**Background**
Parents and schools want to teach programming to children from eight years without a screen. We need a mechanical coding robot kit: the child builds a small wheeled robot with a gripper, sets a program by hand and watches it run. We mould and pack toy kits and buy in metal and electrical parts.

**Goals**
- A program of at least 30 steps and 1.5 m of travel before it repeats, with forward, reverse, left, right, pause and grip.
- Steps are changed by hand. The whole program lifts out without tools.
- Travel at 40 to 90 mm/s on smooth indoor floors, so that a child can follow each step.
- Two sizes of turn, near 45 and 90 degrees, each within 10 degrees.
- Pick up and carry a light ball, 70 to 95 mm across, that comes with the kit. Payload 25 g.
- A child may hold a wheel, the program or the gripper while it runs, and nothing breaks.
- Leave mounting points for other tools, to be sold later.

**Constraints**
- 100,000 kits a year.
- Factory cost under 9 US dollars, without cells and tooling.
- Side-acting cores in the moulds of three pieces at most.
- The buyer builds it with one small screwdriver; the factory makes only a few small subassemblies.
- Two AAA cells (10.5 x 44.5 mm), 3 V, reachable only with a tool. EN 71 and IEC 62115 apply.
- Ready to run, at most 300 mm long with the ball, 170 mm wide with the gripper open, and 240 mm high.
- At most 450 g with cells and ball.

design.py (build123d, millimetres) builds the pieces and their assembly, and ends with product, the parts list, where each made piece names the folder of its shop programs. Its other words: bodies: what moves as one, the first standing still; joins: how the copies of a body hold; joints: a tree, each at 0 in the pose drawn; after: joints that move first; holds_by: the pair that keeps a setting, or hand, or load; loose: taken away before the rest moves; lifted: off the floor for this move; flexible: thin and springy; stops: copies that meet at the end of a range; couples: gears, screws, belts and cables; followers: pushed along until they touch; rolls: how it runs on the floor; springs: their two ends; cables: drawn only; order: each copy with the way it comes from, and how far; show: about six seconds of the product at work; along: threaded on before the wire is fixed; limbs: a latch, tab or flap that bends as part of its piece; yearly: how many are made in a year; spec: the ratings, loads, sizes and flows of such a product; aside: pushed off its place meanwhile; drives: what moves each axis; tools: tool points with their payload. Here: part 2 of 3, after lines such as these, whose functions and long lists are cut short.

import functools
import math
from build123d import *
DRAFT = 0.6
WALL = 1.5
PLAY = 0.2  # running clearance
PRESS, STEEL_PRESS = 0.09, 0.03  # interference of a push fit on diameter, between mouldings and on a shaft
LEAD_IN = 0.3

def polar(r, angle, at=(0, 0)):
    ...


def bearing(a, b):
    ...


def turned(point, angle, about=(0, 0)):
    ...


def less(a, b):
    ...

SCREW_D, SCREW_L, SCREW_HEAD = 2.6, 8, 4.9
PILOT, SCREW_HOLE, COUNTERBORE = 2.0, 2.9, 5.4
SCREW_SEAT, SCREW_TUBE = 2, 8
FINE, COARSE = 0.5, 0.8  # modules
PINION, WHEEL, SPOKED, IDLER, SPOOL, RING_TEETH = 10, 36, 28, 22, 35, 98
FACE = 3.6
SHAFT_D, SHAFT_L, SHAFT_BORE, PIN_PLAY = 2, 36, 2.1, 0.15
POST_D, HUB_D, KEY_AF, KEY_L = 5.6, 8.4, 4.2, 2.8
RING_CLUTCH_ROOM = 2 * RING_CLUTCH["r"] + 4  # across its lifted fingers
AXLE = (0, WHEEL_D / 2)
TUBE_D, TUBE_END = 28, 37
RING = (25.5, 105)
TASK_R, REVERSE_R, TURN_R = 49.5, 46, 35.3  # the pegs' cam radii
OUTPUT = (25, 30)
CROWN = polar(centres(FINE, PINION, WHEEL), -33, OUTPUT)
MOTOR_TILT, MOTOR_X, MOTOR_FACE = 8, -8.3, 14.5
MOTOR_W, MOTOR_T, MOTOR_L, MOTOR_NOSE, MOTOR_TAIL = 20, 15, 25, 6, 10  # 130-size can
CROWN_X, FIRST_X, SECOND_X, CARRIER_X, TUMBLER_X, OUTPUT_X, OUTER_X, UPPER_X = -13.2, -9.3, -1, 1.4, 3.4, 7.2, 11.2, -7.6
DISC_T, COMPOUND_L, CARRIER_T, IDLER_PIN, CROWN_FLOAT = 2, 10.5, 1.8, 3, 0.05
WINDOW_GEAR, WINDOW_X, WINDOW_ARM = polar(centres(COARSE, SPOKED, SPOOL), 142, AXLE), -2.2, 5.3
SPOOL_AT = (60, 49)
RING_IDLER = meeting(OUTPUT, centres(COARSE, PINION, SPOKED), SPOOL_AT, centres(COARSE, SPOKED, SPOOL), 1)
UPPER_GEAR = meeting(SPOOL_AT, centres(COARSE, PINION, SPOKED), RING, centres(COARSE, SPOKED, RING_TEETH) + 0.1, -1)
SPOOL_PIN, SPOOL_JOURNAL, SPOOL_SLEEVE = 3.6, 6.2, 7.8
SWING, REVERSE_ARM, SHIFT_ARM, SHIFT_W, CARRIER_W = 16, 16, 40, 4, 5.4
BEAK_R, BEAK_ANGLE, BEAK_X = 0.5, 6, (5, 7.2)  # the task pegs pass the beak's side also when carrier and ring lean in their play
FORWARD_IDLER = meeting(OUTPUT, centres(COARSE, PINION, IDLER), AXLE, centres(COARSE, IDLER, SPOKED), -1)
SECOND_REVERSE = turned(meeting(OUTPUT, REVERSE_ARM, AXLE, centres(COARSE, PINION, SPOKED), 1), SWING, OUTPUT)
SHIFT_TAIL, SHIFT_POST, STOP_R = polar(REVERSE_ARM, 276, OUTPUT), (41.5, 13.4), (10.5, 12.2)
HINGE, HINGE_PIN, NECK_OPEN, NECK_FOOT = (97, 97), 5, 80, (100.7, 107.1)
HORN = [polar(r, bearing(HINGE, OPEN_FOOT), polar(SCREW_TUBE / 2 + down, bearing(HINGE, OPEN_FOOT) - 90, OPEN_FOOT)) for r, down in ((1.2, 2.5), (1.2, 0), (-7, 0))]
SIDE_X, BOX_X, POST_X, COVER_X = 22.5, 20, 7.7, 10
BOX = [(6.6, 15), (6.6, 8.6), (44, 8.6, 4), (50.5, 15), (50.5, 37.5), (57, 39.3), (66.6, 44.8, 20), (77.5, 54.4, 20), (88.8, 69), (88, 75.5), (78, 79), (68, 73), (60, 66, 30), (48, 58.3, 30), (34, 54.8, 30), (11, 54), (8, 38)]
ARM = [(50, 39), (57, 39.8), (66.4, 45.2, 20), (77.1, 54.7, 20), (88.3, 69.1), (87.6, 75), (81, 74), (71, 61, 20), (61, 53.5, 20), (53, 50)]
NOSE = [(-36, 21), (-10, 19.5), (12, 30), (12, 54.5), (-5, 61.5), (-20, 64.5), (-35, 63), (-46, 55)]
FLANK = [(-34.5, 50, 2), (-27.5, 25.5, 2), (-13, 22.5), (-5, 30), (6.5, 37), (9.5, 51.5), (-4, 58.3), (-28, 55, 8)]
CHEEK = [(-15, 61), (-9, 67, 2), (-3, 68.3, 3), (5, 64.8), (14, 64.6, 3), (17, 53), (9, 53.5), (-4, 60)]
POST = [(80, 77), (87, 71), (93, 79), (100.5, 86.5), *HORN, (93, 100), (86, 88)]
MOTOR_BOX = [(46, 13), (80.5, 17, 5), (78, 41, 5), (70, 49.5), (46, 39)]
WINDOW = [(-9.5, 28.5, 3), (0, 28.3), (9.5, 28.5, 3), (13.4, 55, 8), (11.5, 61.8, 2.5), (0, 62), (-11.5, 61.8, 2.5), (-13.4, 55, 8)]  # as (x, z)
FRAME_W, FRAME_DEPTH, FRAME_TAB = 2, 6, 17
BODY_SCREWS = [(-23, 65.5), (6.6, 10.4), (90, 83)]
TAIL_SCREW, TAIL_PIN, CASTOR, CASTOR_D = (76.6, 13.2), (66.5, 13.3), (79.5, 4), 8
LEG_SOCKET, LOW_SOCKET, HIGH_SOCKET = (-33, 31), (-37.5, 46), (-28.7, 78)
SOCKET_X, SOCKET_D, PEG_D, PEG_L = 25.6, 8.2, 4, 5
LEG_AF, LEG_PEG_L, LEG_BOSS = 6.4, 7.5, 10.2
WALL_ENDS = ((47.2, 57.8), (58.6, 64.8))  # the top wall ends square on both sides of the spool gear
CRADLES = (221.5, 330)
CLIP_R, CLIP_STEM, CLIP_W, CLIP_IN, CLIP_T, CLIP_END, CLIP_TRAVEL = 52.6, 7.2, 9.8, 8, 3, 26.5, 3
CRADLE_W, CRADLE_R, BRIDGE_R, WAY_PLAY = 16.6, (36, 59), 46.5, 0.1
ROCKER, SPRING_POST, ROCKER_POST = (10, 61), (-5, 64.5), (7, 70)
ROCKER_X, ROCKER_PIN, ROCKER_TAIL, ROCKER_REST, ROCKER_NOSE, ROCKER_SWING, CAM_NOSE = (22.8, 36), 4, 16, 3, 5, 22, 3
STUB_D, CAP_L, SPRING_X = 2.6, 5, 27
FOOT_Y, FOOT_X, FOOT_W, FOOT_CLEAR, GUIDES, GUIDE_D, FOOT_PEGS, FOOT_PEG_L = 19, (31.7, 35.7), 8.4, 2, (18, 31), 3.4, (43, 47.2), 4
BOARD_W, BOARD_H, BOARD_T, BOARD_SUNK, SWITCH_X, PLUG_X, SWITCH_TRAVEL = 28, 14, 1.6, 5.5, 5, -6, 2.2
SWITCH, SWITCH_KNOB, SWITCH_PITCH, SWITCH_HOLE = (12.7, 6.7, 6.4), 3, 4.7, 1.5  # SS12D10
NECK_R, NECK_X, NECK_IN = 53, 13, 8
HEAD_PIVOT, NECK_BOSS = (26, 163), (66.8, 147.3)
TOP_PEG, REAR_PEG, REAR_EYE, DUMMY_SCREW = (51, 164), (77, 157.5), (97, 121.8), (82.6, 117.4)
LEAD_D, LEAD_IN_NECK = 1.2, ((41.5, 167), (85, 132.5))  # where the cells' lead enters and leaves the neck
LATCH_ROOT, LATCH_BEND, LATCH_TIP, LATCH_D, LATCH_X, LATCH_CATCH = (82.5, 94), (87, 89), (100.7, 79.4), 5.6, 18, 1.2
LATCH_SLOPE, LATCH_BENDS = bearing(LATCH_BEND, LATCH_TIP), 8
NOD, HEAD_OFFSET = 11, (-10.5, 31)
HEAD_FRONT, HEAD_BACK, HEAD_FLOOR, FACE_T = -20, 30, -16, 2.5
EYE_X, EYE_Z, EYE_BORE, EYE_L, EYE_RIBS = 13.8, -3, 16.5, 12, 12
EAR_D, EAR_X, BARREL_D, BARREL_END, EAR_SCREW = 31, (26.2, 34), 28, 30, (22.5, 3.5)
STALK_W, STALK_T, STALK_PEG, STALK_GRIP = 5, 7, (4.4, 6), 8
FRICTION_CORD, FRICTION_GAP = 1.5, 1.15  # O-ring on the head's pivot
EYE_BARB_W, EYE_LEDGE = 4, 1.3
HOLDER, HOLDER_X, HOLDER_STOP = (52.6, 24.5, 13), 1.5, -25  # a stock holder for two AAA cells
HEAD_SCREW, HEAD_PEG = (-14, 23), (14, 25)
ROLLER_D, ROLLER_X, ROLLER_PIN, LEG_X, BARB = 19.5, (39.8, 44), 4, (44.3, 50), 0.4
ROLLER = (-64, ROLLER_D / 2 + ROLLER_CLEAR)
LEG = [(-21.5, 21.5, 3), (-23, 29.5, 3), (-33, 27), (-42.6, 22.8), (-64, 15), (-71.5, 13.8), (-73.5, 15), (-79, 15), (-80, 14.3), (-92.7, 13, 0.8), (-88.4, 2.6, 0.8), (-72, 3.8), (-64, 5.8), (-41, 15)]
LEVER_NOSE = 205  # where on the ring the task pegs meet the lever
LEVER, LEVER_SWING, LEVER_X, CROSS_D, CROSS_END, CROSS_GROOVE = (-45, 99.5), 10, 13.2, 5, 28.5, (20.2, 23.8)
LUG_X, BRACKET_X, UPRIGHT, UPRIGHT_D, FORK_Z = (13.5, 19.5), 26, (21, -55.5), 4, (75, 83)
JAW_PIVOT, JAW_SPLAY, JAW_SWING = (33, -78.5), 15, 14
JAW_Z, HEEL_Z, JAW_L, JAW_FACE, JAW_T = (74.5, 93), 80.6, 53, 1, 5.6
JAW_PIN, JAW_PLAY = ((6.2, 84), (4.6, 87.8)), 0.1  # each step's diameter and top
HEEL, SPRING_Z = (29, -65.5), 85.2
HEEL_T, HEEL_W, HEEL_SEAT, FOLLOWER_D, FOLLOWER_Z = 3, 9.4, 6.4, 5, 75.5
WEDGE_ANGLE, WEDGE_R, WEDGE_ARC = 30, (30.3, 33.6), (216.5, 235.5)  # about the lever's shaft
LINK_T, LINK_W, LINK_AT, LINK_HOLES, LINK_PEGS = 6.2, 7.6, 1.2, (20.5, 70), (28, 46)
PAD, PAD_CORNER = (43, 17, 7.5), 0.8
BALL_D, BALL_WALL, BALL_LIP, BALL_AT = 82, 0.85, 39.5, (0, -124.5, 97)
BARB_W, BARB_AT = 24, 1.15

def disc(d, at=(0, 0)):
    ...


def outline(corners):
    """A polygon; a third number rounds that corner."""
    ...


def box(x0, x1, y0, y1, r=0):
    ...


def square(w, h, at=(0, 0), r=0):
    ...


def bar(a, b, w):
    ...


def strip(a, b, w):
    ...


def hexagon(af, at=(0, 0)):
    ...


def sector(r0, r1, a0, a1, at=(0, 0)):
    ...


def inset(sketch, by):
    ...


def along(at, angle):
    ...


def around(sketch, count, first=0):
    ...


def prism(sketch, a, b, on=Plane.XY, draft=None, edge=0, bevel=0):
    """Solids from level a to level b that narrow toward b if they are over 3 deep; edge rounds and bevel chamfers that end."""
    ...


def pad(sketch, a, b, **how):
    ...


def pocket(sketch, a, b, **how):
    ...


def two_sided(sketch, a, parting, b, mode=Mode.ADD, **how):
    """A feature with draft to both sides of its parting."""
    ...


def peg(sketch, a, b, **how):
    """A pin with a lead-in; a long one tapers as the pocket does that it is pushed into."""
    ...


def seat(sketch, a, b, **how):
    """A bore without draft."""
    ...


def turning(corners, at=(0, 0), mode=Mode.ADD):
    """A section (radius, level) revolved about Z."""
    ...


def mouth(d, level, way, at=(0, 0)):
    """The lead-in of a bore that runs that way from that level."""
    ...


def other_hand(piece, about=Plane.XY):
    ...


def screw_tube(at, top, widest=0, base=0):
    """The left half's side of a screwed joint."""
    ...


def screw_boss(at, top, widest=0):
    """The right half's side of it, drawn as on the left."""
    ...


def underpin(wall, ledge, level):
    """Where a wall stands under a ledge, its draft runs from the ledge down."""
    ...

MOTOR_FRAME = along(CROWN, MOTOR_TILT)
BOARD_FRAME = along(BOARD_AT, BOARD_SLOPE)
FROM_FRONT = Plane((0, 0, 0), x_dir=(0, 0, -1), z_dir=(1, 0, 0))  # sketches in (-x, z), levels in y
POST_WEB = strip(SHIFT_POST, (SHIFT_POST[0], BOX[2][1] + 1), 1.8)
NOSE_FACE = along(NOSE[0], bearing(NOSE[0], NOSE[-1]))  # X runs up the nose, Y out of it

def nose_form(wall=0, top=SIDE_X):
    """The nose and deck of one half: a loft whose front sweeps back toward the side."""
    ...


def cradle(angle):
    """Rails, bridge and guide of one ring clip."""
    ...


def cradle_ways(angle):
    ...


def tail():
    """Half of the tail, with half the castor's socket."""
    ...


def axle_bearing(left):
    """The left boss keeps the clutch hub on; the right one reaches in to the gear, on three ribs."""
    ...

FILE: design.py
def body_half(left):
    inner = BOX_X - WALL
    motor_floor = MOTOR_T / 2 - MOTOR_X
    catch = outline([(86.5, 68.5), (96, 73, 1), polar(LATCH_D / 2 + PLAY, bearing(HINGE, LATCH_TIP) - 90, LATCH_TIP), (93.3, 78.6), (87.4, 70.8)])
    walls, blocks = outline(NOSE) + outline(BOX), [along(RING, angle) * box(*CRADLE_R, -CRADLE_W / 2, CRADLE_W / 2) for angle in CRADLES]
    roofs = ((inset(outline(NOSE), 0.8) - outline(FLANK), SIDE_X - 1.2), (inset(outline(BOX), 0.8) - outline(FLANK), inner + 0.3))
    with BuildPart() as part:
        # cheeks that stand clear of the pegs
        gear_cheek = outline([(34, 52), (38, 60, 3), (47, 66.5, 5), (58, 68.5, 4), (64, 64), (52, 52)])
        for cheek, top in ((outline(CHEEK), SIDE_X - 0.2), (gear_cheek, BOX_X - 0.3)):
            pad(cheek, CLIP_IN, top)
            pocket(inset(cheek, WALL) - inset(walls, -0.13), CLIP_IN, top - WALL)
        pad(strip(HIGH_SOCKET, (-21.5, 74), 3), CLIP_IN, 18)
        for at, d, depth, root in ((LEG_SOCKET, LEG_BOSS + 0.26, LEG_PEG_L, 4), (LOW_SOCKET, SOCKET_D + 0.14, PEG_L, 12)):
            pad(disc(d, at), root, SOCKET_X - depth - 1.8)
        # outer form
        add(nose_form())
        pad(outline(BOX), 0, BOX_X)
        pad(outline(ARM), BOX_X - 0.5, SIDE_X, draft=25)
        pad(outline(POST) + disc(11, HINGE), 0, POST_X)
        if not left:
            tail()
            pad(outline(MOTOR_BOX), 0, motor_floor + WALL)
        underpin(walls, outline(CHEEK) + gear_cheek + blocks, CLIP_IN)
        underpin(outline(BOX), catch, LATCH_X - LATCH_CATCH)
        # hollow
        add(nose_form(WALL, SIDE_X - WALL), mode=Mode.SUBTRACT)
        pocket(inset(outline(BOX), WALL), 0, inner)
        pocket(inset(outline(ARM), 2.4), inner, SIDE_X - WALL)
        pocket([outline([(82, 77.3), (86.8, 73.2), (88.6, 76.2), (84.3, 81)]), outline([(89.2, 89.2), (95.5, 84.2), (98.5, 86.8), (96, 91.5), (91, 94)])], 0, POST_X - WALL)
        pocket(box(7, 13.5, 36, 52.4), 0, inner)
        pocket(outline([(80, 75), (85.5, 72), (87, 75), (83, 78.5)]), 0, POST_X - WALL)
        if not left:
            pocket(inset(outline(MOTOR_BOX), WALL) + outline([(47, 36), (60, 37), (68.6, 46.6), (66, 48.5), (47, 42)]), 0, motor_floor)
        pocket(outline(FLANK), SIDE_X + 1, 0)
        pocket(outline(WINDOW), -50, -31, on=FROM_FRONT, draft=0)
        # axle tube, and the arm that carries the window gear
        pad(disc(TUBE_D, AXLE), 0, TUBE_END, edge=1.2)
        pad(bar(polar(TUBE_D / 2, bearing(AXLE, WINDOW_GEAR), AXLE), WINDOW_GEAR, 10), WINDOW_ARM, WINDOW_ARM + 2)
        for roof, level in roofs:
            underpin(disc(TUBE_D, AXLE), roof, level)
        pocket(disc(TUBE_D - 2 * WALL, AXLE), 0, TUBE_END - WALL)
        pocket(disc(COARSE * (SPOOL + 2) + 1.6, WINDOW_GEAR), 0, WINDOW_ARM if left else 2 * PLAY - WINDOW_X)
        axle_bearing(left)
        for angle, block, under, level in zip(CRADLES, blocks, (outline(CHEEK) + outline(NOSE), outline(BOX)), (SIDE_X - 1, inner + 0.5)):
            cradle(angle)
            pad(inset(block, -0.2) & inset(under, 0.8), level, CLIP_IN)
        # sockets for the legs and brackets
        for at, d, depth, hole in ((LEG_SOCKET, LEG_BOSS, LEG_PEG_L, hexagon(LEG_AF - PRESS, LEG_SOCKET)), (LOW_SOCKET, SOCKET_D, PEG_L, disc(PEG_D - PRESS, LOW_SOCKET))):
            pad(disc(d, at), SOCKET_X - depth - 1.8, SOCKET_X)
            pocket(hole, SOCKET_X, SOCKET_X - depth - 0.4)
        pad(disc(7.8, HIGH_SOCKET), CLIP_IN, BOX_X)
        pocket(disc(PEG_D - PRESS, HIGH_SOCKET), BOX_X, CLIP_IN)
        # ribs that trap the window frame and the board
        for depth in (-FRAME_DEPTH + WALL + 0.8, -FRAME_DEPTH - 0.8):
            pad(NOSE_FACE * square(5, 1.4, (17.5, depth)), SIDE_X - 1, FRAME_TAB - 2.5)
        pad(BOARD_FRAME * box(-BOARD_H / 2 - WALL, BOARD_H / 2 + WALL, -BOARD_T - WALL, WALL), SIDE_X - 1, BOARD_W / 2 - 1.5)
        pocket(BOARD_FRAME * box(-BOARD_H / 2 - 0.1, BOARD_H / 2 + 0.1, -BOARD_T - 0.1, 0.1), BOARD_W / 2 - 1.5, BOARD_W / 2 + 0.1)
        pocket(BOARD_FRAME * box(-BOARD_H / 2 + 1, BOARD_H / 2 - 1, -BOARD_T, 0), BOARD_W / 2, inner)
        pocket(BOARD_FRAME * box(-SWITCH[1] / 2 - 0.4, SWITCH[1] / 2 + 0.4, -12, -BOARD_T - 2), 0, SWITCH_X + SWITCH[0] / 2 + 0.4)
        # pins of the brake
        for at, steps in ((ROCKER, ((6.5, ROCKER_X[0] - PLAY), (ROCKER_PIN + 0.1, ROCKER_X[1] + PLAY))), (SPRING_POST, ((4.6, SPRING_X - 1), (STUB_D, SPRING_X + 1))), *(((FOOT_Y, z), ((6, FOOT_X[0] - PLAY), (GUIDE_D, FOOT_X[1] + PLAY))) for z in GUIDES)):
            level = BOX_X - 0.5 if at[0] == FOOT_Y else SIDE_X - 1
            for d, top in steps:
                pad(disc(d, at), level, top)
                level = top
            peg(disc(STUB_D, at), level, level + CAP_L - 0.4)
        pocket([disc(3, (FOOT_Y, z)) for z in GUIDES], inner, FOOT_X[0] - 2)
        # slotted boss over the upper gear, neck hinge and latch catch
        pad(disc(10, UPPER_GEAR), BOX_X - 1, 25, bevel=0.5)
        pocket(disc(6.9, UPPER_GEAR), 0, 22.5)
        pocket(along(UPPER_GEAR, 40) * square(12, 1.2), 25, 24.2)
        pocket(disc(HINGE_PIN + PLAY, HINGE), POST_X, 0)
        mouth(HINGE_PIN + PLAY, POST_X, -1, HINGE)
        pocket(square(10, 12, HORN[1]), 0, LEAD_D + 0.05)  # grips the cells' lead
        pad(catch, LATCH_X - LATCH_CATCH, BOX_X - 0.4)
        for angle in CRADLES:
            cradle_ways(angle)
        pad(outline([(-21, 63.6), (-15, 62.9), (-21.6, 70.6), (-23.2, 69)]), 0, 19.5)
        for at, (roof, level) in zip(BODY_SCREWS, roofs):
            underpin(disc(SCREW_TUBE, at), roof, level)
        for at, top in zip(BODY_SCREWS, (SIDE_X - 0.4, BOX_X + 0.3, POST_X)):
            (screw_tube if left else screw_boss)(at, top)
        # stub of the spool gear
        if left:
            for room in (disc(COARSE * (SPOOL + 2) + 1.6, SPOOL_AT), strip(*WALL_ENDS, 2.4)):
                pocket(room, 0, OUTER_X + FACE + 0.6)
            pad(disc(10, SPOOL_AT), SIDE_X - 1, OUTER_X + FACE + PLAY)
            peg(disc(SPOOL_PIN, SPOOL_AT), OUTER_X + FACE + PLAY, OUTER_X, draft=0)
            pocket(disc(4.6, SPOOL_AT), SIDE_X, OUTER_X + FACE + PLAY + WALL)
            inside_left(inner)
        else:
            pad(disc(6.4, SPOOL_AT), SIDE_X - 1, PLAY - UPPER_X)
            peg(disc(SPOOL_PIN, SPOOL_AT), PLAY - UPPER_X, -UPPER_X - FACE, draft=0)
            pocket(disc(4, SPOOL_AT), SIDE_X, 2 - UPPER_X)
            inside_right(inner, motor_floor)
    return part.part


def inside_left(inner):
    pocket(sector(TUBE_D / 2 - 3, TUBE_D / 2 + 2, -47, 74, AXLE), 0, OUTPUT_X + PLAY)
    pocket(box(17, 50, 50, 60), 0, BEAK_X[1] + 2 * PLAY)
    pad(sector(REVERSE_ARM - 0.6, REVERSE_ARM + 0.6, 219, 279, OUTPUT), inner + 0.5, OUTPUT_X)  # keeps an idler and the spring on their pins
    pad(disc(4.2, SHIFT_POST) + POST_WEB, inner + 0.5, OUTPUT_X)
    for at, top in ((OUTPUT, OUTER_X + FACE + PLAY), (CROWN, SECOND_X + COMPOUND_L + PLAY)):
        pad(disc(5.4, at), inner + 0.5, top)
        seat(disc(SHAFT_D + 0.05, at), top, SHAFT_L / 2 + PLAY)
        mouth(SHAFT_D + PLAY, top, 1, at)
    pad(disc(HUB_D + 0.2, RING_IDLER), inner + 0.5, OUTER_X + FACE + PLAY)
    pocket(disc(POST_D + 0.1, RING_IDLER), OUTER_X + FACE + PLAY, OUTER_X + FACE + 3)
    screw_tube(WINDOW_GEAR, 12, base=WINDOW_ARM)


def inside_right(inner, motor_floor):
    pocket(disc(COARSE * (SPOKED + 2) + 2, UPPER_GEAR), 0, PLAY - UPPER_X + 0.2)
    pocket(disc(RING_CLUTCH_ROOM, SPOOL_AT) - disc(6.8, SPOOL_AT), 0, PLAY - UPPER_X + 0.1)
    pad(disc(HUB_D + 1.4, UPPER_GEAR), BOX_X - 1, PLAY - UPPER_X)
    peg(disc(POST_D, UPPER_GEAR), PLAY - UPPER_X, -UPPER_X - FACE)
    pocket(disc(7.1, UPPER_GEAR), 26, PLAY - UPPER_X + WALL)
    pocket(disc(3, UPPER_GEAR), PLAY - UPPER_X + WALL, WALL - UPPER_X - FACE)
    for at, top in ((OUTPUT, PLAY - FIRST_X), (CROWN, CROWN_FLOAT - CROWN_X)):
        pad(disc(4.1 if at == OUTPUT else 7.6, at), inner + 0.5, top)
        seat(disc(SHAFT_D - STEEL_PRESS, at), SHAFT_L / 2 - 4, SHAFT_L / 2)
        pocket(disc(SHAFT_D - STEEL_PRESS, at), SHAFT_L / 2 - 4, top, draft=-DRAFT)
        mouth(SHAFT_D, top, 1, at)
    # the reverser lies on a rib, whose lug stops it both ways; a post holds its spring
    arms = [FORWARD_IDLER, turned(SECOND_REVERSE, -SWING, OUTPUT)]
    pad(sector(*STOP_R, 118, 230, OUTPUT), PLAY - CARRIER_X, inner + 0.5, draft=-DRAFT)
    pad(sector(*STOP_R, *(bearing(OUTPUT, p) % 360 for p in arms), OUTPUT) - [bar(OUTPUT, p, CARRIER_W) for p in arms], PLAY - CARRIER_X, -CARRIER_X - CARRIER_T, draft=DRAFT)
    pad(disc(3.7, SHIFT_POST), -TUMBLER_X, inner + 0.5, draft=-DRAFT)
    pad(POST_WEB, inner + 0.5, 0.5)
    peg(disc(STUB_D, SHIFT_POST), -TUMBLER_X, -TUMBLER_X - FACE)
    pad(disc(HUB_D, RING_IDLER), inner + 0.5, PLAY - OUTER_X)
    pad(disc(POST_D, RING_IDLER), PLAY - OUTER_X, -OUTER_X - FACE - 2.5, bevel=LEAD_IN)
    pocket(disc(5.2, RING_IDLER), BOX_X, PLAY - OUTER_X + WALL)
    pad(disc(HUB_D, WINDOW_GEAR), WINDOW_ARM + 1, PLAY - WINDOW_X)
    peg(disc(POST_D, WINDOW_GEAR), PLAY - WINDOW_X, -WINDOW_ARM)
    pocket(disc(COUNTERBORE, WINDOW_GEAR), WINDOW_ARM + 2, 2 * WALL + 1)
    pocket(disc(PILOT + 0.1, WINDOW_GEAR), -WINDOW_ARM, 2 * WALL + 1)
    # motor pocket
    pocket(MOTOR_FRAME * box(9, MOTOR_FACE, -6, 6), 0, motor_floor)
    for s, notch, floor, below in ((MOTOR_FACE - 0.95, MOTOR_NOSE, inner, 1.25), (MOTOR_FACE + MOTOR_L + 0.95, MOTOR_TAIL, motor_floor, 1.9)):
        pad(MOTOR_FRAME * box(s - 0.85, s + 0.85, -MOTOR_W / 2 - below, MOTOR_W / 2 + 0.25), floor + 0.5, 2)
        pocket(MOTOR_FRAME * square(3, notch + 0.4, (s, 0)), 0, notch / 2 - MOTOR_X + 0.1)
    for side in (1, -1):
        pad([MOTOR_FRAME * square(1.6, 2, (MOTOR_FACE + s, side * (MOTOR_W / 2 + 1.05))) for s in (6, 19)], motor_floor + 0.5, 4)
    screw_boss(TAIL_SCREW, COVER_X + 0.5)
    pad(disc(5.2, TAIL_PIN), 0, COVER_X + 0.5)
    pocket(disc(2.6, TAIL_PIN), COVER_X + 0.5, 5)
    pocket(disc(STUB_D + PLAY + 0.05, TAIL_PIN), 0, 3.5)


def make_left_body():
    return body_half(True)


def make_right_body():
    return other_hand(body_half(False))


def make_motor_retainer():
    cover = outline(MOTOR_BOX) - inset(outline(BOX), -0.15) - box(0, BOX[3][0] + 0.15, 0, 30) - disc(RING_CLUTCH_ROOM, SPOOL_AT)
    with BuildPart() as part:
        tail()
        pad(cover, 0, COVER_X)
        pocket(inset(cover, WALL), 0, COVER_X - WALL)
        pad([MOTOR_FRAME * square(1.4, 11, (MOTOR_FACE + s, 0)) for s in (6, 19)], COVER_X - 1, MOTOR_X + MOTOR_T / 2)
        screw_tube(TAIL_SCREW, COVER_X + 0.5)
        pad(disc(5.2, TAIL_PIN), 0, COVER_X + 0.5)
        pocket(disc(2.6, TAIL_PIN), COVER_X + 0.5, WALL)
        peg(disc(STUB_D, TAIL_PIN), 0, -3)
    return part.part


def make_window_frame():
    rim = inset(outline(WINDOW), 0.1)
    with BuildPart() as part:
        pad(rim, -30.5, -50, on=FROM_FRONT)
        skin = nose_form(-0.5)
        add(skin.fuse(skin.mirror(Plane.XY)), mode=Mode.INTERSECT)
        behind = NOSE_FACE * box(-10, 60, -30, -FRAME_DEPTH)
        seat(behind, -SIDE_X, SIDE_X)
        pad(NOSE_FACE * box(15, 20, -FRAME_DEPTH, WALL - FRAME_DEPTH), -FRAME_TAB, FRAME_TAB, draft=0)
        pocket(inset(outline(WINDOW), FRAME_W - 0.3), -50, -28, on=FROM_FRONT, draft=2)
    return part.part


# Neck


def neck_half(left):
    ring = lambda r, a: polar(r, a, RING)
    end = CRADLES[1] - 360 + math.degrees(math.asin(CRADLE_W / 2 / NECK_R))
    clear = disc(2 * NECK_R, RING)
    back = outline([(10.8, 169.8), (17.6, 158), ring(45, 60), ring(NECK_R - 1, 27), ring(71, 23), (*ring(71, 38), 30), (*ring(68, 54), 30), (*ring(66, 70), 30), (30, 168.5), (23, 173)]) - clear
    leg = outline([ring(45, 32), ring(45, -10), ring(NECK_R, end), polar(7, CRADLES[1], ring(NECK_R, end)), (88, 91.5), (99, 101), (100, 114), (95.5, 131), ring(64, 34)]) - clear
    stay = strip(REAR_PEG, ring(66, bearing(RING, REAR_PEG)), 4)
    with BuildPart() as part:
        pad(leg, NECK_IN, NECK_X + 0.4, bevel=0.8)
        pad(stay, NECK_IN, 11)
        pad(back, 0, NECK_X, bevel=1.2)
        underpin(back, leg + stay, NECK_IN)
        pocket(inset(back, WALL) - disc(7.1, TOP_PEG), 0, NECK_X - 1.6)
        pocket(inset(leg, WALL) - inset(back, -0.12) - disc(9, LATCH_ROOT) - disc(12.6, HINGE) - disc(SCREW_TUBE + 0.1, NECK_FOOT), NECK_IN, NECK_X - 1.2)
        # armour on the side
        pad(sector(NECK_R + 3.5, NECK_R + 7, 52, 80, RING), NECK_X - 0.5, NECK_X + 1.2, draft=20)
        pad(outline([ring(57, 17), ring(66, 16), ring(67, 25), ring(59, 31), ring(56.5, 25)]), NECK_X - 0.5, 17, draft=20)
        pocket(outline([ring(58.5, 19.5), ring(64, 18.5), ring(64.5, 23), ring(58.5, 24)]), NECK_IN, 15)
        pad(outline([ring(58, -3), (92, 100), (93, 116), ring(58, 12)]), NECK_X, 17, draft=15)
        pocket(outline([ring(60.5, -1.5), (90, 102.5), (90.5, 114), ring(60.5, 9.5)]), NECK_IN, 15.3)
        pad([sector(r, r + 1, 33, 48, RING) for r in (63.5, 66)], NECK_X - 0.5, NECK_X + 1)
        pad(outline([ring(NECK_R + 0.3, 13), (90, 117.5), (90, 124), ring(NECK_R + 0.3, 19)]), NECK_X - 0.8, 17.4, bevel=0.5)
        pad(strip((84, 120.2), REAR_EYE, 6.2), NECK_X - 0.6, 19.6)
        pocket(strip((82, 120), (90.4, 121), 3.2), NECK_IN, 16)
        pad(disc(10, REAR_EYE), NECK_X - 0.7, 20, bevel=LEAD_IN)
        pocket(disc(6.2, REAR_EYE), 20, NECK_IN)
        pad(disc(4.6, DUMMY_SCREW), NECK_X - 0.5, 19, bevel=LEAD_IN)
        pocket(along(DUMMY_SCREW, 50) * square(5, 1), 20, 18.3)
        # posts for the other tools
        for at, d, root, top in ((TOP_PEG, 7, 0, 24.7), (REAR_PEG, 5, NECK_IN, 21.6)):
            pad(disc(d, at), root, top, bevel=LEAD_IN)
            pocket(disc(d - 2.4, at), top, root + 3)
        # hinge
        pad(disc(12.5, HINGE), NECK_IN, 21, bevel=0.6)
        pad([along(HINGE, a) * box(5, 7.2, -0.6, 0.6) for a in (110, 132, 154, 176)], NECK_X, 18.5)
        pocket(disc(9, HINGE) - disc(7, HINGE), 21, 20.5)
        pocket(along(HINGE, 35) * square(7.5, 1.3), 21, 20.2)
        pad(disc(HINGE_PIN, HINGE), NECK_IN, 2, bevel=LEAD_IN)
        pocket(disc(2.6, HINGE), 2, 18)
        pocket(square(3.2 - PRESS, 3.2 - PRESS, LATCH_ROOT), NECK_X + 0.4, NECK_IN)
        # slot and friction collar of the head's stalk
        slot = along(HEAD_PIVOT, 90) * box(0, 14, -STALK_W / 2, STALK_W / 2)
        pocket(slot + along(HEAD_PIVOT, 90 + NOD) * box(0, 14, -STALK_W / 2, STALK_W / 2) + disc(SCREW_TUBE + 3.6, HEAD_PIVOT), 0, STALK_T / 2 + 0.3)
        collar = STALK_T / 2 + FRICTION_GAP * left
        if left:
            pocket(disc(SCREW_TUBE + 3.5, HEAD_PIVOT), 0, collar + 0.3)
        pad(disc(SCREW_TUBE + 2.6, HEAD_PIVOT), NECK_X - 1.5, collar)
        pad(strip(NECK_BOSS, ring(NECK_R + 0.7, bearing(RING, NECK_BOSS)), 5.6), NECK_X - 1.5, 0)
        pocket([square(LEAD_D + 1.2, 6, at) for at in LEAD_IN_NECK], 0, LEAD_D + 0.05)
        for at, top, widest in ((HEAD_PIVOT, 14.2, 4), (NECK_BOSS, 18.7, NECK_X - 1.5), (NECK_FOOT, 14.2, NECK_IN)):
            (screw_tube if left else screw_boss)(at, top, widest)
    return part.part


def make_left_neck():
    return neck_half(True)


def make_right_neck():
    return other_hand(neck_half(False))


@functools.cache
def make_left_latch():
    """A leaf along X, whose button stands behind the body's catch until it is squeezed."""
    face, length = NECK_X + 0.4, math.dist(LATCH_BEND, LATCH_TIP)
    root, tip = turned(less(LATCH_ROOT, LATCH_BEND), -LATCH_SLOPE), (length, 0)
    with BuildPart() as part:
        pad(bar((root[0] - 1.5, root[1]), (root[0] + 1, root[1]), 6.4), face, 16.6, edge=1)
        pad(outline([(root[0], root[1] - 2.8), (-1, -2.5), (length - 6.5, -2.5), (length - 3, -1.7), (length, -1.7), (length, 2.5), (-1, 2.5), (root[0], root[1] + 2.8)]), face + 0.3, face + 2.2)
        pad(disc(4.6, (length - 6.5, 0)), face + 2.2, LATCH_X - LATCH_CATCH - 0.3, edge=0.8)
        two_sided(disc(LATCH_D, tip), 12, face + 1.6, LATCH_X)
        pocket(disc(2.6, tip), 12, 15.6)
        closing = bearing(HINGE, LATCH_TIP) + 90 - LATCH_SLOPE
        pocket(square(8, 8), 0, 3, on=Plane((*polar(0.4, closing, tip), LATCH_X), z_dir=(*polar(0.5, closing), 0.87)))
        peg(along(root, -LATCH_SLOPE) * square(3.2, 3.2), face, face - 4.5)
    return part.part


def make_right_latch():
    return other_hand(make_left_latch())


STALK_TOP = HEAD_OFFSET[1] + HEAD_FLOOR - 3 + STALK_GRIP


def make_head_stalk():
    (w, t), shoulder = (size / 2 for size in STALK_PEG), STALK_TOP - STALK_GRIP
    with BuildPart() as part:
        two_sided(disc(SCREW_TUBE + 3), -STALK_T / 2, 0, STALK_T / 2)
        two_sided(box(-STALK_W / 2, STALK_W / 2, 0, shoulder), 0.1 - STALK_T / 2, 0, STALK_T / 2 - 0.1)
        pad(outline([(-w, shoulder - 0.5), (w, shoulder - 0.5), (w, STALK_TOP, 0.5), (-w, STALK_TOP, 0.5)]), -t, t, draft=0)
        for way in (1, -1):
            pocket(box(-0.7, 0.7, 6.2, shoulder - 1), way * STALK_T / 2, way * 0.8)
        pocket(disc(SCREW_TUBE + PLAY), -STALK_T / 2, STALK_T / 2)
    return part.part


# Head


def head_form(up, wall=0):
    """The upper or lower half of the head's outside, or of the room in it."""
    front, back = HEAD_FRONT - 6, HEAD_BACK - wall
    with BuildSketch() as plan:
        with BuildLine():
            flank = ThreePointArc((25.2 - wall, front), (25.7 - wall, -6), (22.6 - wall, back))
            Polyline(flank @ 1, (0, back))
            Polyline(flank @ 0, (0, front))
            mirror(about=Plane.YZ)
        make_face()
        fillet(plan.vertices().filter_by(lambda v: abs(v.X) > 1), 4.6 - wall)
    if not up:
        return prism(plan.sketch, 0, HEAD_FLOOR + wall, draft=5, edge=2.4 - wall)[0]
    with BuildSketch() as side:
        with BuildLine():
            roof = ThreePointArc((front - 1, 16.2 - wall), (2, 19.6 - wall), (HEAD_BACK + 1, 19 - wall))
            Polyline(roof @ 1, (HEAD_BACK + 1, -1), (front - 1, -1), roof @ 0)
        make_face()
    form = (prism(plan.sketch, 0, 21, draft=2)[0] & prism(side.sketch, -30, 30, on=Plane.YZ, draft=0)[0]).solid()
    return form.fillet(2.6 - wall, form.faces().sort_by(Axis.Z)[-1].edges())


def head_half(up):
    way = 1 if up else -1
    skin, half = head_form(up), box(-40, 40, 0, way * 30)
    core = head_form(up, 0.7)
    within = lambda solids: add([s & core for s in solids])
    add(skin)
    add(prism(disc(BARREL_D) & half, -BARREL_END, BARREL_END, on=Plane.YZ, draft=0)[0] & prism(square(2 * BARREL_END - 0.1, 40), 0, way * 15)[0])
    wide, high, sleeve = HOLDER[1] / 2 + PLAY + 0.1, way * (HOLDER[2] / 2 + PLAY), EAR_X[0] - 0.1
    pad(box(-sleeve, sleeve, -wide - 1.1, wide + 1.1), 0, high + way)
    add(head_form(up, WALL), mode=Mode.SUBTRACT)
    seat(disc(BARREL_D - 2.4), -BARREL_END, BARREL_END, on=Plane.YZ)
    # the cell holder slides out only under the screwed left cover: a wall shuts the right side
    pocket(box(HOLDER_STOP, BARREL_END + 1, -wide, wide) + box(sleeve - 0.2, BARREL_END + 1, -EAR_D, EAR_D), 0, high)
    add(prism(box(-sleeve + 0.1, HOLDER_STOP, -EAR_D, EAR_D), 0, way * 15, draft=-DRAFT)[0] & prism(disc(BARREL_D - 2), -BARREL_END, 0, on=Plane.YZ, draft=0)[0])
    pocket(box(-30, 30, HEAD_FRONT - 10, HEAD_FRONT + 0.24), way * 22, 0)
    # slot of the eye plate, ribs that guide the cell holder
    within(prism([box(-19, 19, y, y + 1.3) for y in (HEAD_FRONT + 0.3, HEAD_FRONT + 3.4)], way * 20.5, EYE_Z + way * (EYE_BORE / 2 + 1)))
    within(prism([box(x - 0.65, x + 0.65, -wide - 1.4, wide + 1.4) for x in (-12, 12)], way * 20.5, way * 3))
    pocket(square(30, 2 * wide), 0, high - way * 0.1)
    posts = ((HEAD_PEG, 5.4), (HEAD_SCREW, 6 if up else SCREW_TUBE))
    within(prism([disc(d, at) + box(at[0] - 0.9, at[0] + 0.9, at[1], HEAD_BACK) for at, d in posts], way * 20.5, 0))


def make_head_shell():
    with BuildPart() as part:
        head_half(True)
        pocket([hexagon(STUB_D - PRESS, HEAD_PEG), disc(PILOT + 0.1, HEAD_SCREW)], 0, 17)
        mouth(PILOT, 0, 1, HEAD_SCREW)
        lug = disc(6.2, EAR_SCREW) + outline([(EAR_SCREW[0] - 3.2, 0), (EAR_SCREW[0] + 3.2, 0), (EAR_SCREW[0] + 3.1, EAR_SCREW[1]), (EAR_SCREW[0] - 3.1, EAR_SCREW[1])])
        pad(lug, 22.5, EAR_X[0], on=Plane.YZ, draft=0)
        add(prism(box(18, 25, EAR_SCREW[0] - 2.6, EAR_SCREW[0] + 2.6), 20, 0)[0] & head_form(True, 0.7))
        seat(disc(PILOT, EAR_SCREW), EAR_X[0], 18.9, on=Plane.YZ)
    return part.part

def make_head_base():
    stalk = (0, -HEAD_OFFSET[0])
    with BuildPart() as part:
        head_half(False)
        peg(disc(STUB_D, HEAD_PEG), 0, 4)
        pocket(disc(COUNTERBORE + 0.3, HEAD_SCREW), HEAD_FLOOR, -SCREW_SEAT)
        pocket(disc(SCREW_HOLE, HEAD_SCREW), 0, -SCREW_SEAT)
        two_sided(square(STALK_PEG[1] + 3.6, STALK_PEG[0] + 3, stalk, 1), HEAD_FLOOR - 3, HEAD_FLOOR + 0.5, HEAD_FLOOR + STALK_GRIP - 2.5)
        pad([box(x - 0.6, x + 0.6, -2.5, stalk[1] - 3) for x in (-3.3, 3.3)], HEAD_FLOOR + 0.5, HEAD_FLOOR - 4.2)
        seat(square(STALK_PEG[1] - PRESS, STALK_PEG[0] - PRESS, stalk), HEAD_FLOOR - 3, HEAD_FLOOR + STALK_GRIP)
        pocket(square(2 * LEAD_D + 0.1, 6, (0, HEAD_BACK)), 0, -LEAD_D - 0.05)  # the lead is laid in, with a knot inside
    return part.part


EYES = [(x, EYE_Z) for x in (-EYE_X, EYE_X)]
COLLAR = FACE_T + 1.5


def make_face_plate():
    rim = outline([(-24, HEAD_FLOOR, 3), (24, HEAD_FLOOR, 3), (25.6, 0, 20), (25, 17.4, 3), (-25, 17.4, 3), (-25.6, 0, 20)])
    with BuildPart() as part:
        pad(rim, 0, FACE_T, bevel=0.8)
        pad([disc(24.6, e) & inset(rim, -1.5) for e in EYES], 0.5, COLLAR, draft=8)
        pocket(inset(rim, 2) - [disc(EYE_BORE + 4.6, e) for e in EYES], 0, 1)
        pocket([disc(EYE_BORE + 0.35, e) + square(EYE_BARB_W + 0.6, EYE_BORE + 1.4, e) for e in EYES], 0, COLLAR)
    return part.part


def make_eye_plate():
    r, seat_end = EYE_BORE / 2, 1.7 + COLLAR + 2.5
    with BuildPart() as part:
        pad(box(-21.4, 21.4, HEAD_FLOOR + WALL + 0.05, 16, 2) + [disc(EYE_BORE + 1, e) for e in EYES] + square(47.7, 3, (0, 0.5)), -1.6, 0, draft=2)
        for at in EYES:
            pad(disc(EYE_BORE + PLAY, at), 0, seat_end - 2.5, draft=0.8)
            pad(disc(EYE_BORE, at), seat_end - 2.5, seat_end, draft=0.8)
            add(Pos(*at, seat_end - 4) * Solid.make_sphere(math.hypot(r - 0.4, 4), angle1=0) - prism(disc(30, at), seat_end - 5, seat_end, draft=0)[0])
            pocket(disc(EYE_BORE - 2.8, at), -1.6, seat_end - 1)
            add(Pos(*at, seat_end - 4) * Solid.make_sphere(math.hypot(r - 0.4, 4) - 1.4, angle1=0) & prism(disc(EYE_BORE - 3, at), seat_end - 1.2, 20, draft=0)[0], mode=Mode.SUBTRACT)
            # two barbed tongues hold the barrel; each is moulded through a window in the plate
            half, ledge = EYE_BARB_W / 2, seat_end - 2.5 + EYE_LEDGE + 0.05
            tongue = outline([(r - 0.32, -1.6), (r - 0.32, 0), (r - 0.4, ledge), (r + BARB, ledge), (r + BARB, ledge + 0.3), (r - 0.6, ledge + 1.9), (r - 1.5, ledge + 1.9), (r - 1.6, 0), (r - 1.6, -1.6)])
            for frame in (along(at, 90), along(at, -90)):
                pocket(frame * box(r - 2.7, r + 2, -half - 1.1, half + 1.1), seat_end + 4, 0)
                pocket(frame * box(r - 0.4, r + 1.3, -half - 0.1, half + 0.1), -1.6, 0)
                add(frame * (prism(tongue, -6, 6, on=Plane.XZ, draft=0)[0] & prism(square(6, EYE_BARB_W, (r, 0)), -1.6, 12)[0]))
    return part.part


def make_eye_barrel():
    r = EYE_BORE / 2 + 0.04
    with BuildPart() as part:
        turning([(r + LEAD_IN, 0), (11.6, 0), (10.2, EYE_L, 0.4), (r + BARB + PLAY, EYE_L), (r + BARB + 0.08, EYE_LEDGE), (r, EYE_LEDGE), (r, LEAD_IN)])
        rib = prism(outline([(10, 0), (13, 0), (11.7, EYE_L - 3), (10, EYE_L - 2)]), -2, 2, on=Plane.XZ, draft=0)[0] & prism(square(8, 1.9, (12, 0)), 0, EYE_L, draft=1)[0]
        add(around(rib, EYE_RIBS, 15))
    return part.part


def ear(bore):
    r, depth = EAR_D / 2, EAR_X[1] - EAR_X[0]
    turning([(bore / 2 + LEAD_IN, 0), (r, 0), (r - 0.2, 5), (r - 3, depth), (11.2, depth), (11.1, depth - 0.5), (10.7, depth - 0.5), (10.6, depth), (0, depth + 0.3), (0, depth - WALL), (r - 3.6, depth - 1.7), (bore / 2, 4.2), (bore / 2, 1.4)])


def make_ear():
    with BuildPart() as part:
        ear(BARREL_D - PRESS)
    return part.part


def make_ear_cover():
    with BuildPart() as part:
        ear(BARREL_D + PLAY)
        pad((disc(8, EAR_SCREW) + outline([polar(14, 50), polar(14, -20), (EAR_SCREW[0] + 1, EAR_SCREW[1] - 3.7), (EAR_SCREW[0], EAR_SCREW[1] + 3.9), polar(18.5, 42)])) - disc(EAR_D - 1), 0, 4, bevel=LEAD_IN)
        pocket(disc(COUNTERBORE, EAR_SCREW), 4, WALL)
        pocket(disc(SCREW_HOLE, EAR_SCREW), 0, WALL - 0.4)
        pocket(disc(SCREW_D - 0.15, EAR_SCREW), WALL - 0.4, WALL)  # this lip keeps the screw captive
        pad(disc(8) - disc(5.4), EAR_X[1] - EAR_X[0] - 1, HOLDER_X + HOLDER[0] / 2 + PLAY - EAR_X[0])  # keeps the cell holder in
    return part.part


# Legs and gripper

FROM_ABOVE = Plane((0, 0, 0), x_dir=(0, 0, 1), z_dir=(0, 1, 0))  # sketches in (x, y), levels in z


@functools.cache
def make_left_leg():
    plan = [(SOCKET_X, -15), (SOCKET_X + 6, -15), (SOCKET_X + 6, -35), (LEG_X[1], -40.8), (LEG_X[1], -100), (LEG_X[0], -100), (LEG_X[0], -46.5), (SOCKET_X, -40.6)]
    room = [(0, -15), (SOCKET_X + 1, -15), (SOCKET_X + 1, -39), (LEG_X[1] - 3.5, -44.6), (LEG_X[1] - 2.5, -55), (LEG_X[1] - WALL, -60), (LEG_X[1] - WALL, -100), (0, -100)]
    pivot, toe = (-25.7, 24.4), (-86, 13.5)
    with BuildPart() as part:
        pad(outline(LEG), SOCKET_X, LEG_X[1])
        add(prism(outline(plan), 0, 40, on=FROM_ABOVE, draft=0), mode=Mode.INTERSECT)
        pad(bar(LEG_SOCKET, (-31.5, 26), SOCKET_D + 1), SOCKET_X, SOCKET_X + 6)
        channel = inset(outline([c[:2] for c in LEG]), 1.3) & (box(-60.4, -29.5, 0, 40) + box(-73.6, -67.8, 0, 40) - outline([(-28, 24), (-42, 19.4), (-62, 11.6), (-62, 10.4), (-42, 18.2), (-28, 22.8)]))
        hollow = prism(outline(room), 0, 40, on=FROM_ABOVE, draft=0)[0]
        add([s & hollow for s in prism(channel, SOCKET_X, LEG_X[1] - 1)], mode=Mode.SUBTRACT)
        pocket(bar(LEG_SOCKET, (-32.7, 30), 4), SOCKET_X + 6, SOCKET_X + 3.5)
        pocket(disc(4.2, pivot), SOCKET_X + 6, SOCKET_X)
        peg(hexagon(LEG_AF, LEG_SOCKET), SOCKET_X, SOCKET_X - LEG_PEG_L)
        pocket(disc(2.6, LEG_SOCKET), SOCKET_X - LEG_PEG_L, SOCKET_X)
        pocket(disc(ROLLER_PIN + PLAY + 0.1, ROLLER), *LEG_X)
        mouth(ROLLER_PIN + PLAY, LEG_X[0], 1, ROLLER)
        pocket(disc(3, (-69.8, 9.5)) + box(-73, -69.8, 8.9, 10.1), LEG_X[1], LEG_X[0])
        pocket([square(1.1, 2, (y, 15.2)) for y in (-75, -77.4)] + [square(1.2, 2, (y, 3)) for y in (-74, -77, -80, -83, -86)], LEG_X[0], LEG_X[1] - 2)
        pad(disc(3.6, (sum(LEG_X) / 2, toe[0])), toe[1] - 1, toe[1] + 5, on=FROM_ABOVE, draft=0, edge=0.8)
        pad(square(2, 2.6, (sum(LEG_X) / 2, toe[0] - 1.6)), toe[1] - 1, toe[1] + 3, on=FROM_ABOVE, draft=0)
    return part.part


def make_right_leg():
    return other_hand(make_left_leg())


def make_roller():
    """Its split axle snaps through the leg; the barbs are moulded through two windows in the hub."""
    w, r, neck = ROLLER_X[1] - ROLLER_X[0], ROLLER_PIN / 2, LEG_X[1] + PLAY - ROLLER_X[0]
    with BuildPart() as part:
        turning([(0, 1.8), (3.6, 1.8), (3.9, 0.8), (7.2, 0.8), (7.6, 0), (ROLLER_D / 2, 0, 1.3), (ROLLER_D / 2, w - 0.8, 1.3), (7.6, w - 0.8), (7.2, w - 1.6), (4.6, w - 1.6), (4.4, w), (0, w)])
        pad(disc(ROLLER_PIN), w, neck, draft=0)
        barb = Solid.revolve(Plane.XZ.location * outline([(0, neck), (r + BARB + PLAY / 2, neck), (r + BARB + PLAY / 2, neck + 0.4), (r - 0.4, neck + 2.2), (0, neck + 2.2)]).face(), 360, Axis.Z)
        add(barb & prism(disc(ROLLER_PIN) + square(2.2, 6), neck, neck + 3)[0])
        pocket(square(6, 1.3), neck + 2.2, w - 0.2)
        pocket(square(2.4, 6.2) - disc(ROLLER_PIN), 0, w, draft=0)
    return part.part


LEVER_EAR, EAR_ROD = (-53.2, 90), 2.6
LEVER_STOP = turned(LEVER_EAR, LEVER_SWING, LEVER)[0] + EAR_ROD / 2


@functools.cache
def make_left_bracket():
    plate = outline([(-46, 84), (-30.6, 83), (-30.6, 53), (-34, 50.5), (-42, 50.5), (-47.5, 52), (-57, 59.5), (-55.5, 61.3), (-49.5, 64.5), (-46, 66)])
    post = outline([(LEVER_STOP, LEVER[1]), (LEVER_STOP, 86.5), (-45.7, 80), (-34, 80), (-34, 84), (-40, 92), (-40, LEVER[1])]) + disc(10, LEVER)
    with BuildPart() as part:
        pad(plate, BRACKET_X - 2, BRACKET_X, bevel=0.4)
        pad(outline([(-46.3, 84.3), (-33.6, 83.5), (-33.6, 66), (-46.3, 66)]), BRACKET_X - 2, LUG_X[1] - 2)
        pad(post, LUG_X[0], LUG_X[1], bevel=0.5)
        pocket([box(-44.6, y, a, b) for y, a, b in ((-35.2, 67.5, 72.6), (-37.2, 74, 79))], LUG_X[0], BRACKET_X - WALL)
        pocket(outline([(-48.5, 94), (-48.5, 87), (-44.5, 81.5), (-35.6, 81.5), (-41.5, 91.5), (-41.5, 94)]), LUG_X[0], LUG_X[1] - WALL)
        seat(disc(CROSS_D + 0.1, LEVER), *LUG_X[::-1])
        mouth(CROSS_D + 0.1, LUG_X[1], -1, LEVER)
        # pegs into the body
        pad(bar(HIGH_SOCKET, (-33, HIGH_SOCKET[1]), 7.6), BRACKET_X - 1.6, BOX_X)
        peg(disc(PEG_D, HIGH_SOCKET), BOX_X, BOX_X - PEG_L)
        pad(outline([polar(4.85, 30 + 60 * k, (LOW_SOCKET[0], 52.5) if k < 3 else LOW_SOCKET) for k in range(6)]), SOCKET_X, 30.5, bevel=1.6)
        pocket(disc(5.2, (LOW_SOCKET[0], 52.2)), BRACKET_X - 2, 29)
        peg(disc(PEG_D, LOW_SOCKET), SOCKET_X, SOCKET_X - PEG_L)
        # fork with the upright pin
        for z, way in zip(FORK_Z, (-1, 1)):
            flange = prism(box(-60, -45, z + way * 0.02, z + way * 1.6), UPRIGHT[0], BRACKET_X, draft=0.5)[0].fuse(prism(box(-60, -45, z + way * 0.02, z + way * 1.6), UPRIGHT[0], UPRIGHT[0] - 4.5, draft=0.5)[0])
            add(flange & prism(outline([(17, -45), (17, -58.5, 2), (25, -58.5, 2), (25.6, -45)]), 60, 90, on=FROM_ABOVE, draft=0)[0])
        pad(disc(UPRIGHT_D, UPRIGHT), FORK_Z[0] - 0.5, FORK_Z[1] + 0.5, on=FROM_ABOVE, draft=0)
        two_sided(box(-49.5, -45.5, FORK_Z[0] - 1, FORK_Z[1] + 1), UPRIGHT[0] - 3, UPRIGHT[0], UPRIGHT[0] + 3.4, draft=DRAFT)
        # hook and split pin for the other tools
        pocket(disc(4.2, (-52.2, 60.2)) + strip((-52.2, 60.2), (-56, 64), 3.4), BRACKET_X, BRACKET_X - 2)
        pad(disc(4.6, (-42, 69)), BRACKET_X, 33.5, bevel=0.5)
        pocket(square(6, 1.1, (-42, 69)) + disc(2, (-42, 69)), 33.5, 28)
    return part.part


def make_right_bracket():
    return other_hand(make_left_bracket())


def make_task_lever():
    """Task pegs press its rear nose; its wedge then spreads the jaws' heels. The wedge's flanks slope along its own path,
    so the jaw spring drives it back at any friction under 0.55."""
    nose = less(polar(TASK_R + 2, LEVER_NOSE, RING), LEVER)
    follower = less((HEEL[1], FOLLOWER_Z), LEVER)
    across, back = polar(1, WEDGE_ANGLE)
    normal = Vector(*polar(back, bearing((0, 0), follower) - 90), across)
    flank = Plane(Vector(*follower, HEEL[0]) - normal * (FOLLOWER_D / 2), z_dir=normal)
    truss = outline([(4, 2), (-2, -4), (-1, -13.5), (nose[0], nose[1] - 2), polar(2, 60, nose)])
    arm = outline([(-4.5, 2), (-11, -8), (-17.5, -19.3), polar(WEDGE_R[0] + 1, WEDGE_ARC[0] + 6), polar(WEDGE_R[0] + 1, WEDGE_ARC[1] - 1), (-1, -12), (2, -3)])
    with BuildPart() as part:
        pad(sector(*WEDGE_R, *WEDGE_ARC), 0, HEEL[0])
        split(bisect_by=flank, keep=Keep.BOTTOM)
        mirror(about=Plane.XY)
        two_sided(outline([(-10.5, 2, 0.6), (-10.5, -2.8), (-3, -4.6), (4.2, -4, 1.5), (4.2, 4, 1.5), (-3, 4)]), -LEVER_X, 0, LEVER_X)
        two_sided(truss + disc(4, nose), -2.4, 0, 2.4)
        two_sided(arm, -4, 0, 4)
        two_sided(disc(EAR_ROD + 0.3, less(LEVER_EAR, LEVER)), -LUG_X[0] - 2.5, 0, LUG_X[0] + 2.5)
        for side in (1, -1):
            pocket(outline([(-9.3, 1), (-9.3, -1.8), (-4, -3.1), (-4, 2.4)]), side * LEVER_X, side * 0.8)
            pocket([outline([(1.3, -7), (0.8, -11.8), (6, -11.3)]), outline([(3.5, -5.8), (8.5, -11), (17, -10), (6, -2)])], side * 2.4, side * 0.6)
            pocket(outline([(-4.6, -4.8), (-10.4, -9.6), (-18.4, -22.2), (-17, -23), (-2.2, -11.4), (-1.4, -5.4)]) - disc(EAR_ROD + 0.8, less(LEVER_EAR, LEVER)), side * 4, side * 0.8)
            pocket(disc(CROSS_D + PIN_PLAY), 0, side * LEVER_X, draft=-DRAFT)
            mouth(CROSS_D + 2 * PLAY, side * LEVER_X, -side)
    return part.part


def make_cross_shaft():
    r, (a, b) = CROSS_D / 2, CROSS_GROOVE
    half = [(r, a), (r - 0.6, a), (r - 0.6, b), (r, b), (r, b + 1.2), (r - 0.5, b + 1.2), (r - 0.5, b + 2.4), (r, b + 2.4), (r, CROSS_END - 0.6), (r - 0.6, CROSS_END), (0, CROSS_END)]
    with BuildPart() as part:
        turning([(x, -z) for x, z in half[::-1]] + half)
    return part.part


def make_shaft_clip():
    neck, half = CROSS_D - 1.2, (CROSS_GROOVE[1] - CROSS_GROOVE[0]) / 2 - 0.1
    with BuildPart() as part:
        two_sided(box(5, 6.8, -7, 7), -6, 0, 6)
        add(prism(disc(11.5), 4, 8, on=Plane.YZ, draft=0), mode=Mode.INTERSECT)
        pad(outline([(5.5, -4.2), (5.5, 4.2), (-3.6, 3.6, 0.8), (-3.6, -3.6, 0.8)]), -half, half, draft=0)
        seat(disc(neck + 0.05) + outline([(-1.2, -neck / 2 + BARB), (-1.2, neck / 2 - BARB), (-3.7, neck / 2 + 0.3), (-3.7, -neck / 2 - 0.3)]) + box(0, 4.6, -1.3, 1.3), -half, half)
    return part.part


def make_jaw_yoke():
    """It carries both jaws' pivots and stops, and its tie takes the force of the grip. The brackets' upright pins enter its
    slots from the sides."""
    (x, y), (a, b), top, arm = JAW_PIVOT, (FORK_Z[0] + 0.1, FORK_Z[1] - 0.1), HEEL_Z - PLAY, (33.4, 37.6)
    (px, py), parting, slot = UPRIGHT, 76, UPRIGHT_D + 0.1
    front, rear, opened = py - 5.8, py - slot / 2 - 0.1, bearing(JAW_PIVOT, HEEL) + JAW_SWING
    stop = polar((HEEL_W + 3.2) / 2, opened + 90, polar(6.5, opened, JAW_PIVOT))
    with BuildPart() as part:
        two_sided(outline([(arm[0], y), (arm[1], y), (arm[1], rear, 3), (px + 4, rear), (px + 4, front), (arm[0], front, 1.5)]), a, parting, top)
        two_sided(box(px - 5, px + 4.5, py - 5.2, py + 5.8, 1), a, parting, b)
        two_sided(disc(9.4, JAW_PIVOT), 71, parting, top)
        two_sided(box(-1, x - 2, y - 3.6, y) + bar(stop, (stop[0], y - 1.8), 3.4), 73.5, parting, top)
        pad(disc(3.2, stop), top, HEEL_Z + HEEL_T - PLAY)
        pocket(disc(5.6, JAW_PIVOT), 71, HEEL_Z - 3)
        pocket(box(-1, x - 6, y - 2.5, y - 1.1), 73.5, top - 1.2)
        level = top
        for d, end in JAW_PIN:
            peg(disc(d, JAW_PIVOT), level, end)
            level = end
        peg(disc(STUB_D, JAW_PIVOT), level, level + CAP_L - 0.4)
        pocket(disc(2.2, JAW_PIVOT), HEEL_Z - 3, JAW_PIN[0][1] - 1.5)
        seat(bar(UPRIGHT, (px + 8, py), slot) + outline([(px + 2.5, py), (px + 8, py), (px + 8, py + 4), (px + 4.6, py + 2.7), (px + 2.5, py + slot / 2)]), a, b)
        seat(box(-2, 0, y - 5, y + 5), 70, b)
        mirror(about=Plane.YZ)
    return part.part


JAW_TURN = JAW_SPLAY - 90  # a left jaw is drawn along X, its outside toward Y
HEEL_AT = turned(less(HEEL, JAW_PIVOT), -JAW_TURN)
PEG_AT = JAW_FACE + 2.4


@functools.cache
def make_left_jaw():
    (low, high), back = JAW_Z, JAW_FACE + JAW_T
    with BuildPart() as part:
        pad(box(9, JAW_L, JAW_FACE, back), low, high, draft=0.5)
        pad(outline([(-9.5, -1), (-9.5, 4.5), (-2, back - 0.2), (10, back - 0.2), (10, JAW_FACE + 0.2), (3, -4.6, 2), (-4, -4.6, 2)]), HEEL_Z, high - 0.1)
        pad(bar((0, 0), HEEL_AT, HEEL_W), HEEL_Z, HEEL_Z + HEEL_T)
        wing = outline([(13, back - 1), (14.5, 13.5, 1), (51, 17.5, 2), (56, 13, 2), (54.5, back - 1)])
        pad(wing, low + 0.1, 80.5, bevel=LEAD_IN)
        pocket(inset(wing, 1.4) - box(0, 60, 0, back), low, 79)
        for post in ((20.5, 10.2), (50, 12.4)):
            pad(disc(5.2, post), 80, 88.5, bevel=LEAD_IN)
            pocket(disc(2.4, post) + box(post[0], post[0] + 3, post[1] - 0.5, post[1] + 0.5), 88.5, 81.5)
        bays = [(10.4, 16), (17.3, LINK_PEGS[0] - 2.8), (LINK_PEGS[0] + 2.8, LINK_PEGS[1] - 2.8), (LINK_PEGS[1] + 2.8, JAW_L - 1.4)]
        pocket([box(a, b, JAW_FACE + 1.4, back - 1.4) for a, b in bays] + [box(-8.2, -4.5, 0, 3.6), outline([(4.5, -0.4), (8.8, JAW_FACE + 1.4), (8.8, back - 1.4), (4.5, back - 1.4)])], high, HEEL_Z + 1.6)
        pocket([box(a, b, JAW_FACE + 1.3, back - 1.3) for a, b in bays], low, HEEL_Z)
        for a, b in ((high, high - 8), (low, low + 8)):
            pocket([hexagon(STUB_D - PRESS, (u, PEG_AT)) for u in LINK_PEGS], a, b)
        level = HEEL_Z
        for d, top in JAW_PIN:
            pocket(disc(d + JAW_PLAY), level, top + PLAY)
            level = top + PLAY
        pocket(disc(6.4), high, top - PLAY)
        mouth(JAW_PIN[0][0] + JAW_PLAY, HEEL_Z, 1)
        pocket(disc(HEEL_SEAT - PRESS / 2, HEEL_AT), HEEL_Z, HEEL_Z + HEEL_T)
        mouth(HEEL_SEAT, HEEL_Z, 1, HEEL_AT)
    return part.part


def make_right_jaw():
    return other_hand(make_left_jaw(), Plane.XZ)


@functools.cache
def make_link_a():
    """A finger above the left jaw, or, turned over, below the right one. The upper fingers' flanges close ahead of the ball's
    middle, and catch it if it creeps forward between the splayed pads."""
    (rear, front), half = LINK_HOLES, LINK_W / 2
    plan = outline([(rear - 4, LINK_AT - half, 3), (48.5, LINK_AT - half), (62.5, LINK_AT - 13.2, 1), (66, LINK_AT - 12.2, 1), (front + 4, LINK_AT - 3.5, 2), (front + 4, LINK_AT + half, 3), (rear - 4, LINK_AT + half, 3)])
    eyes = [(u, LINK_AT) for u in LINK_HOLES]
    with BuildPart() as part:
        pad(plan, 0, LINK_T, bevel=LEAD_IN)
        bays = ((rear + 3.6, 36.4), (37.6, 49.6), (52.4, 59.6), (62.4, front - 3.6))
        pocket([square(b - a, LINK_W - 2.6, ((a + b) / 2, LINK_AT)) for a, b in bays], LINK_T, WALL)
        pocket(inset(plan, 1.2) & box(53, front, -20, LINK_AT - half).face(), LINK_T, WALL)
        pad(disc(7.2, eyes[1]), 0, -3, bevel=LEAD_IN)
        pocket([disc(4.6, eyes[0]), disc(4.6, eyes[1])], LINK_T, -3)
        pocket(box(front - 4, front, LINK_AT - 0.9, LINK_AT + 0.9), -3, 0)
        pad([disc(2.4, (u, LINK_AT)) for u in (51, 61)], LINK_T, LINK_T + 3, edge=0.5)
        peg([disc(STUB_D, (u, PEG_AT)) for u in LINK_PEGS], 0, -4)
    return part.part


def make_link_b():
    return other_hand(make_link_a(), Plane.XZ)


def make_pad():
    with BuildPart() as part:
        pad(square(*PAD[:2], r=PAD_CORNER), 0, PAD[2], draft=0)
    return part.part


def make_spring_pin():
    """It is pushed up through the heel to its flange. The spring hooks under its head, and the wedge presses its ball."""
    r, ball, flange, head = HEEL_SEAT / 2, FOLLOWER_D / 2, HEEL_Z - 1.1, (86.8, 91.6)
    with BuildPart() as part:
        turning([(0, FOLLOWER_Z), (ball - 0.7, FOLLOWER_Z), (ball - 0.7, flange - 0.6), (ball - 0.1, flange), (r + 0.6, flange), (r + 0.6, HEEL_Z), (r, HEEL_Z), (r, HEEL_Z + HEEL_T), (2.2, HEEL_Z + HEEL_T), (2.2, head[0]), (r - 0.1, head[0]), (r - 0.1, head[1], 0.6), (0, head[1])])
        with Locations((0, 0, FOLLOWER_Z)):
            Sphere(ball)
        for way in (1, -1):
            pocket([box(-1.6, 1.6, 88, 90.4), box(-1.2, 1.2, HEEL_Z + 0.4, HEEL_Z + HEEL_T - 1)], way * (r + 0.1), way * 0.7, on=Plane.XZ)
    return part.part


def ball_half(joint):
    """A shell whose rim is the line of points from its outside inward."""
    r, inner = BALL_D / 2, BALL_D / 2 - BALL_WALL
    rise = math.degrees(math.asin(joint[-1][1] / inner))
    with BuildPart() as part:
        with BuildSketch(Plane.XZ):
            with BuildLine():
                ThreePointArc((r, 0), polar(r, 45), polar(r, 88.5))
                ThreePointArc(polar(inner, rise), polar(inner, 45), polar(inner, 88.5))
                Polyline((r, 0), *joint[:-1], polar(inner, rise))
                Polyline(polar(r, 88.5), (0, polar(r, 88.5)[1]), (0, polar(inner, 88.5)[1]), polar(inner, 88.5))
            make_face()
        revolve(axis=Axis.Z)
    return part.part


def make_upper_ball_half():
    """Two barbs on its lip snap into the other half's groove."""
    barb = outline([(BALL_LIP - 0.5, -1.05), (BALL_LIP, -1.05), (BALL_LIP + BARB, -BARB_AT), (BALL_LIP + BARB, -1.5), (BALL_LIP - 0.1, -2.5), (BALL_LIP - 0.5, -2.5)])
    with BuildPart() as part:
        add(ball_half([(BALL_LIP, 0), (BALL_LIP, -2), (BALL_LIP - 0.2, -2.6), (BALL_LIP - BALL_WALL, -2.6), (0, 11.8)]))
        add(Solid.revolve(Plane.XZ.location * barb.face(), 360, Axis.Z) & prism(square(BALL_D, BARB_W), 0, -3)[0])
    return part.part


def make_lower_ball_half():
    return ball_half([(BALL_LIP + 0.25, 0), (BALL_LIP + 0.04, 0.4), (BALL_LIP + 0.04, 1), (BALL_LIP + BARB + 0.04, 1.1), (BALL_LIP + BARB + 0.04, 2.5), (0, 3.5)])
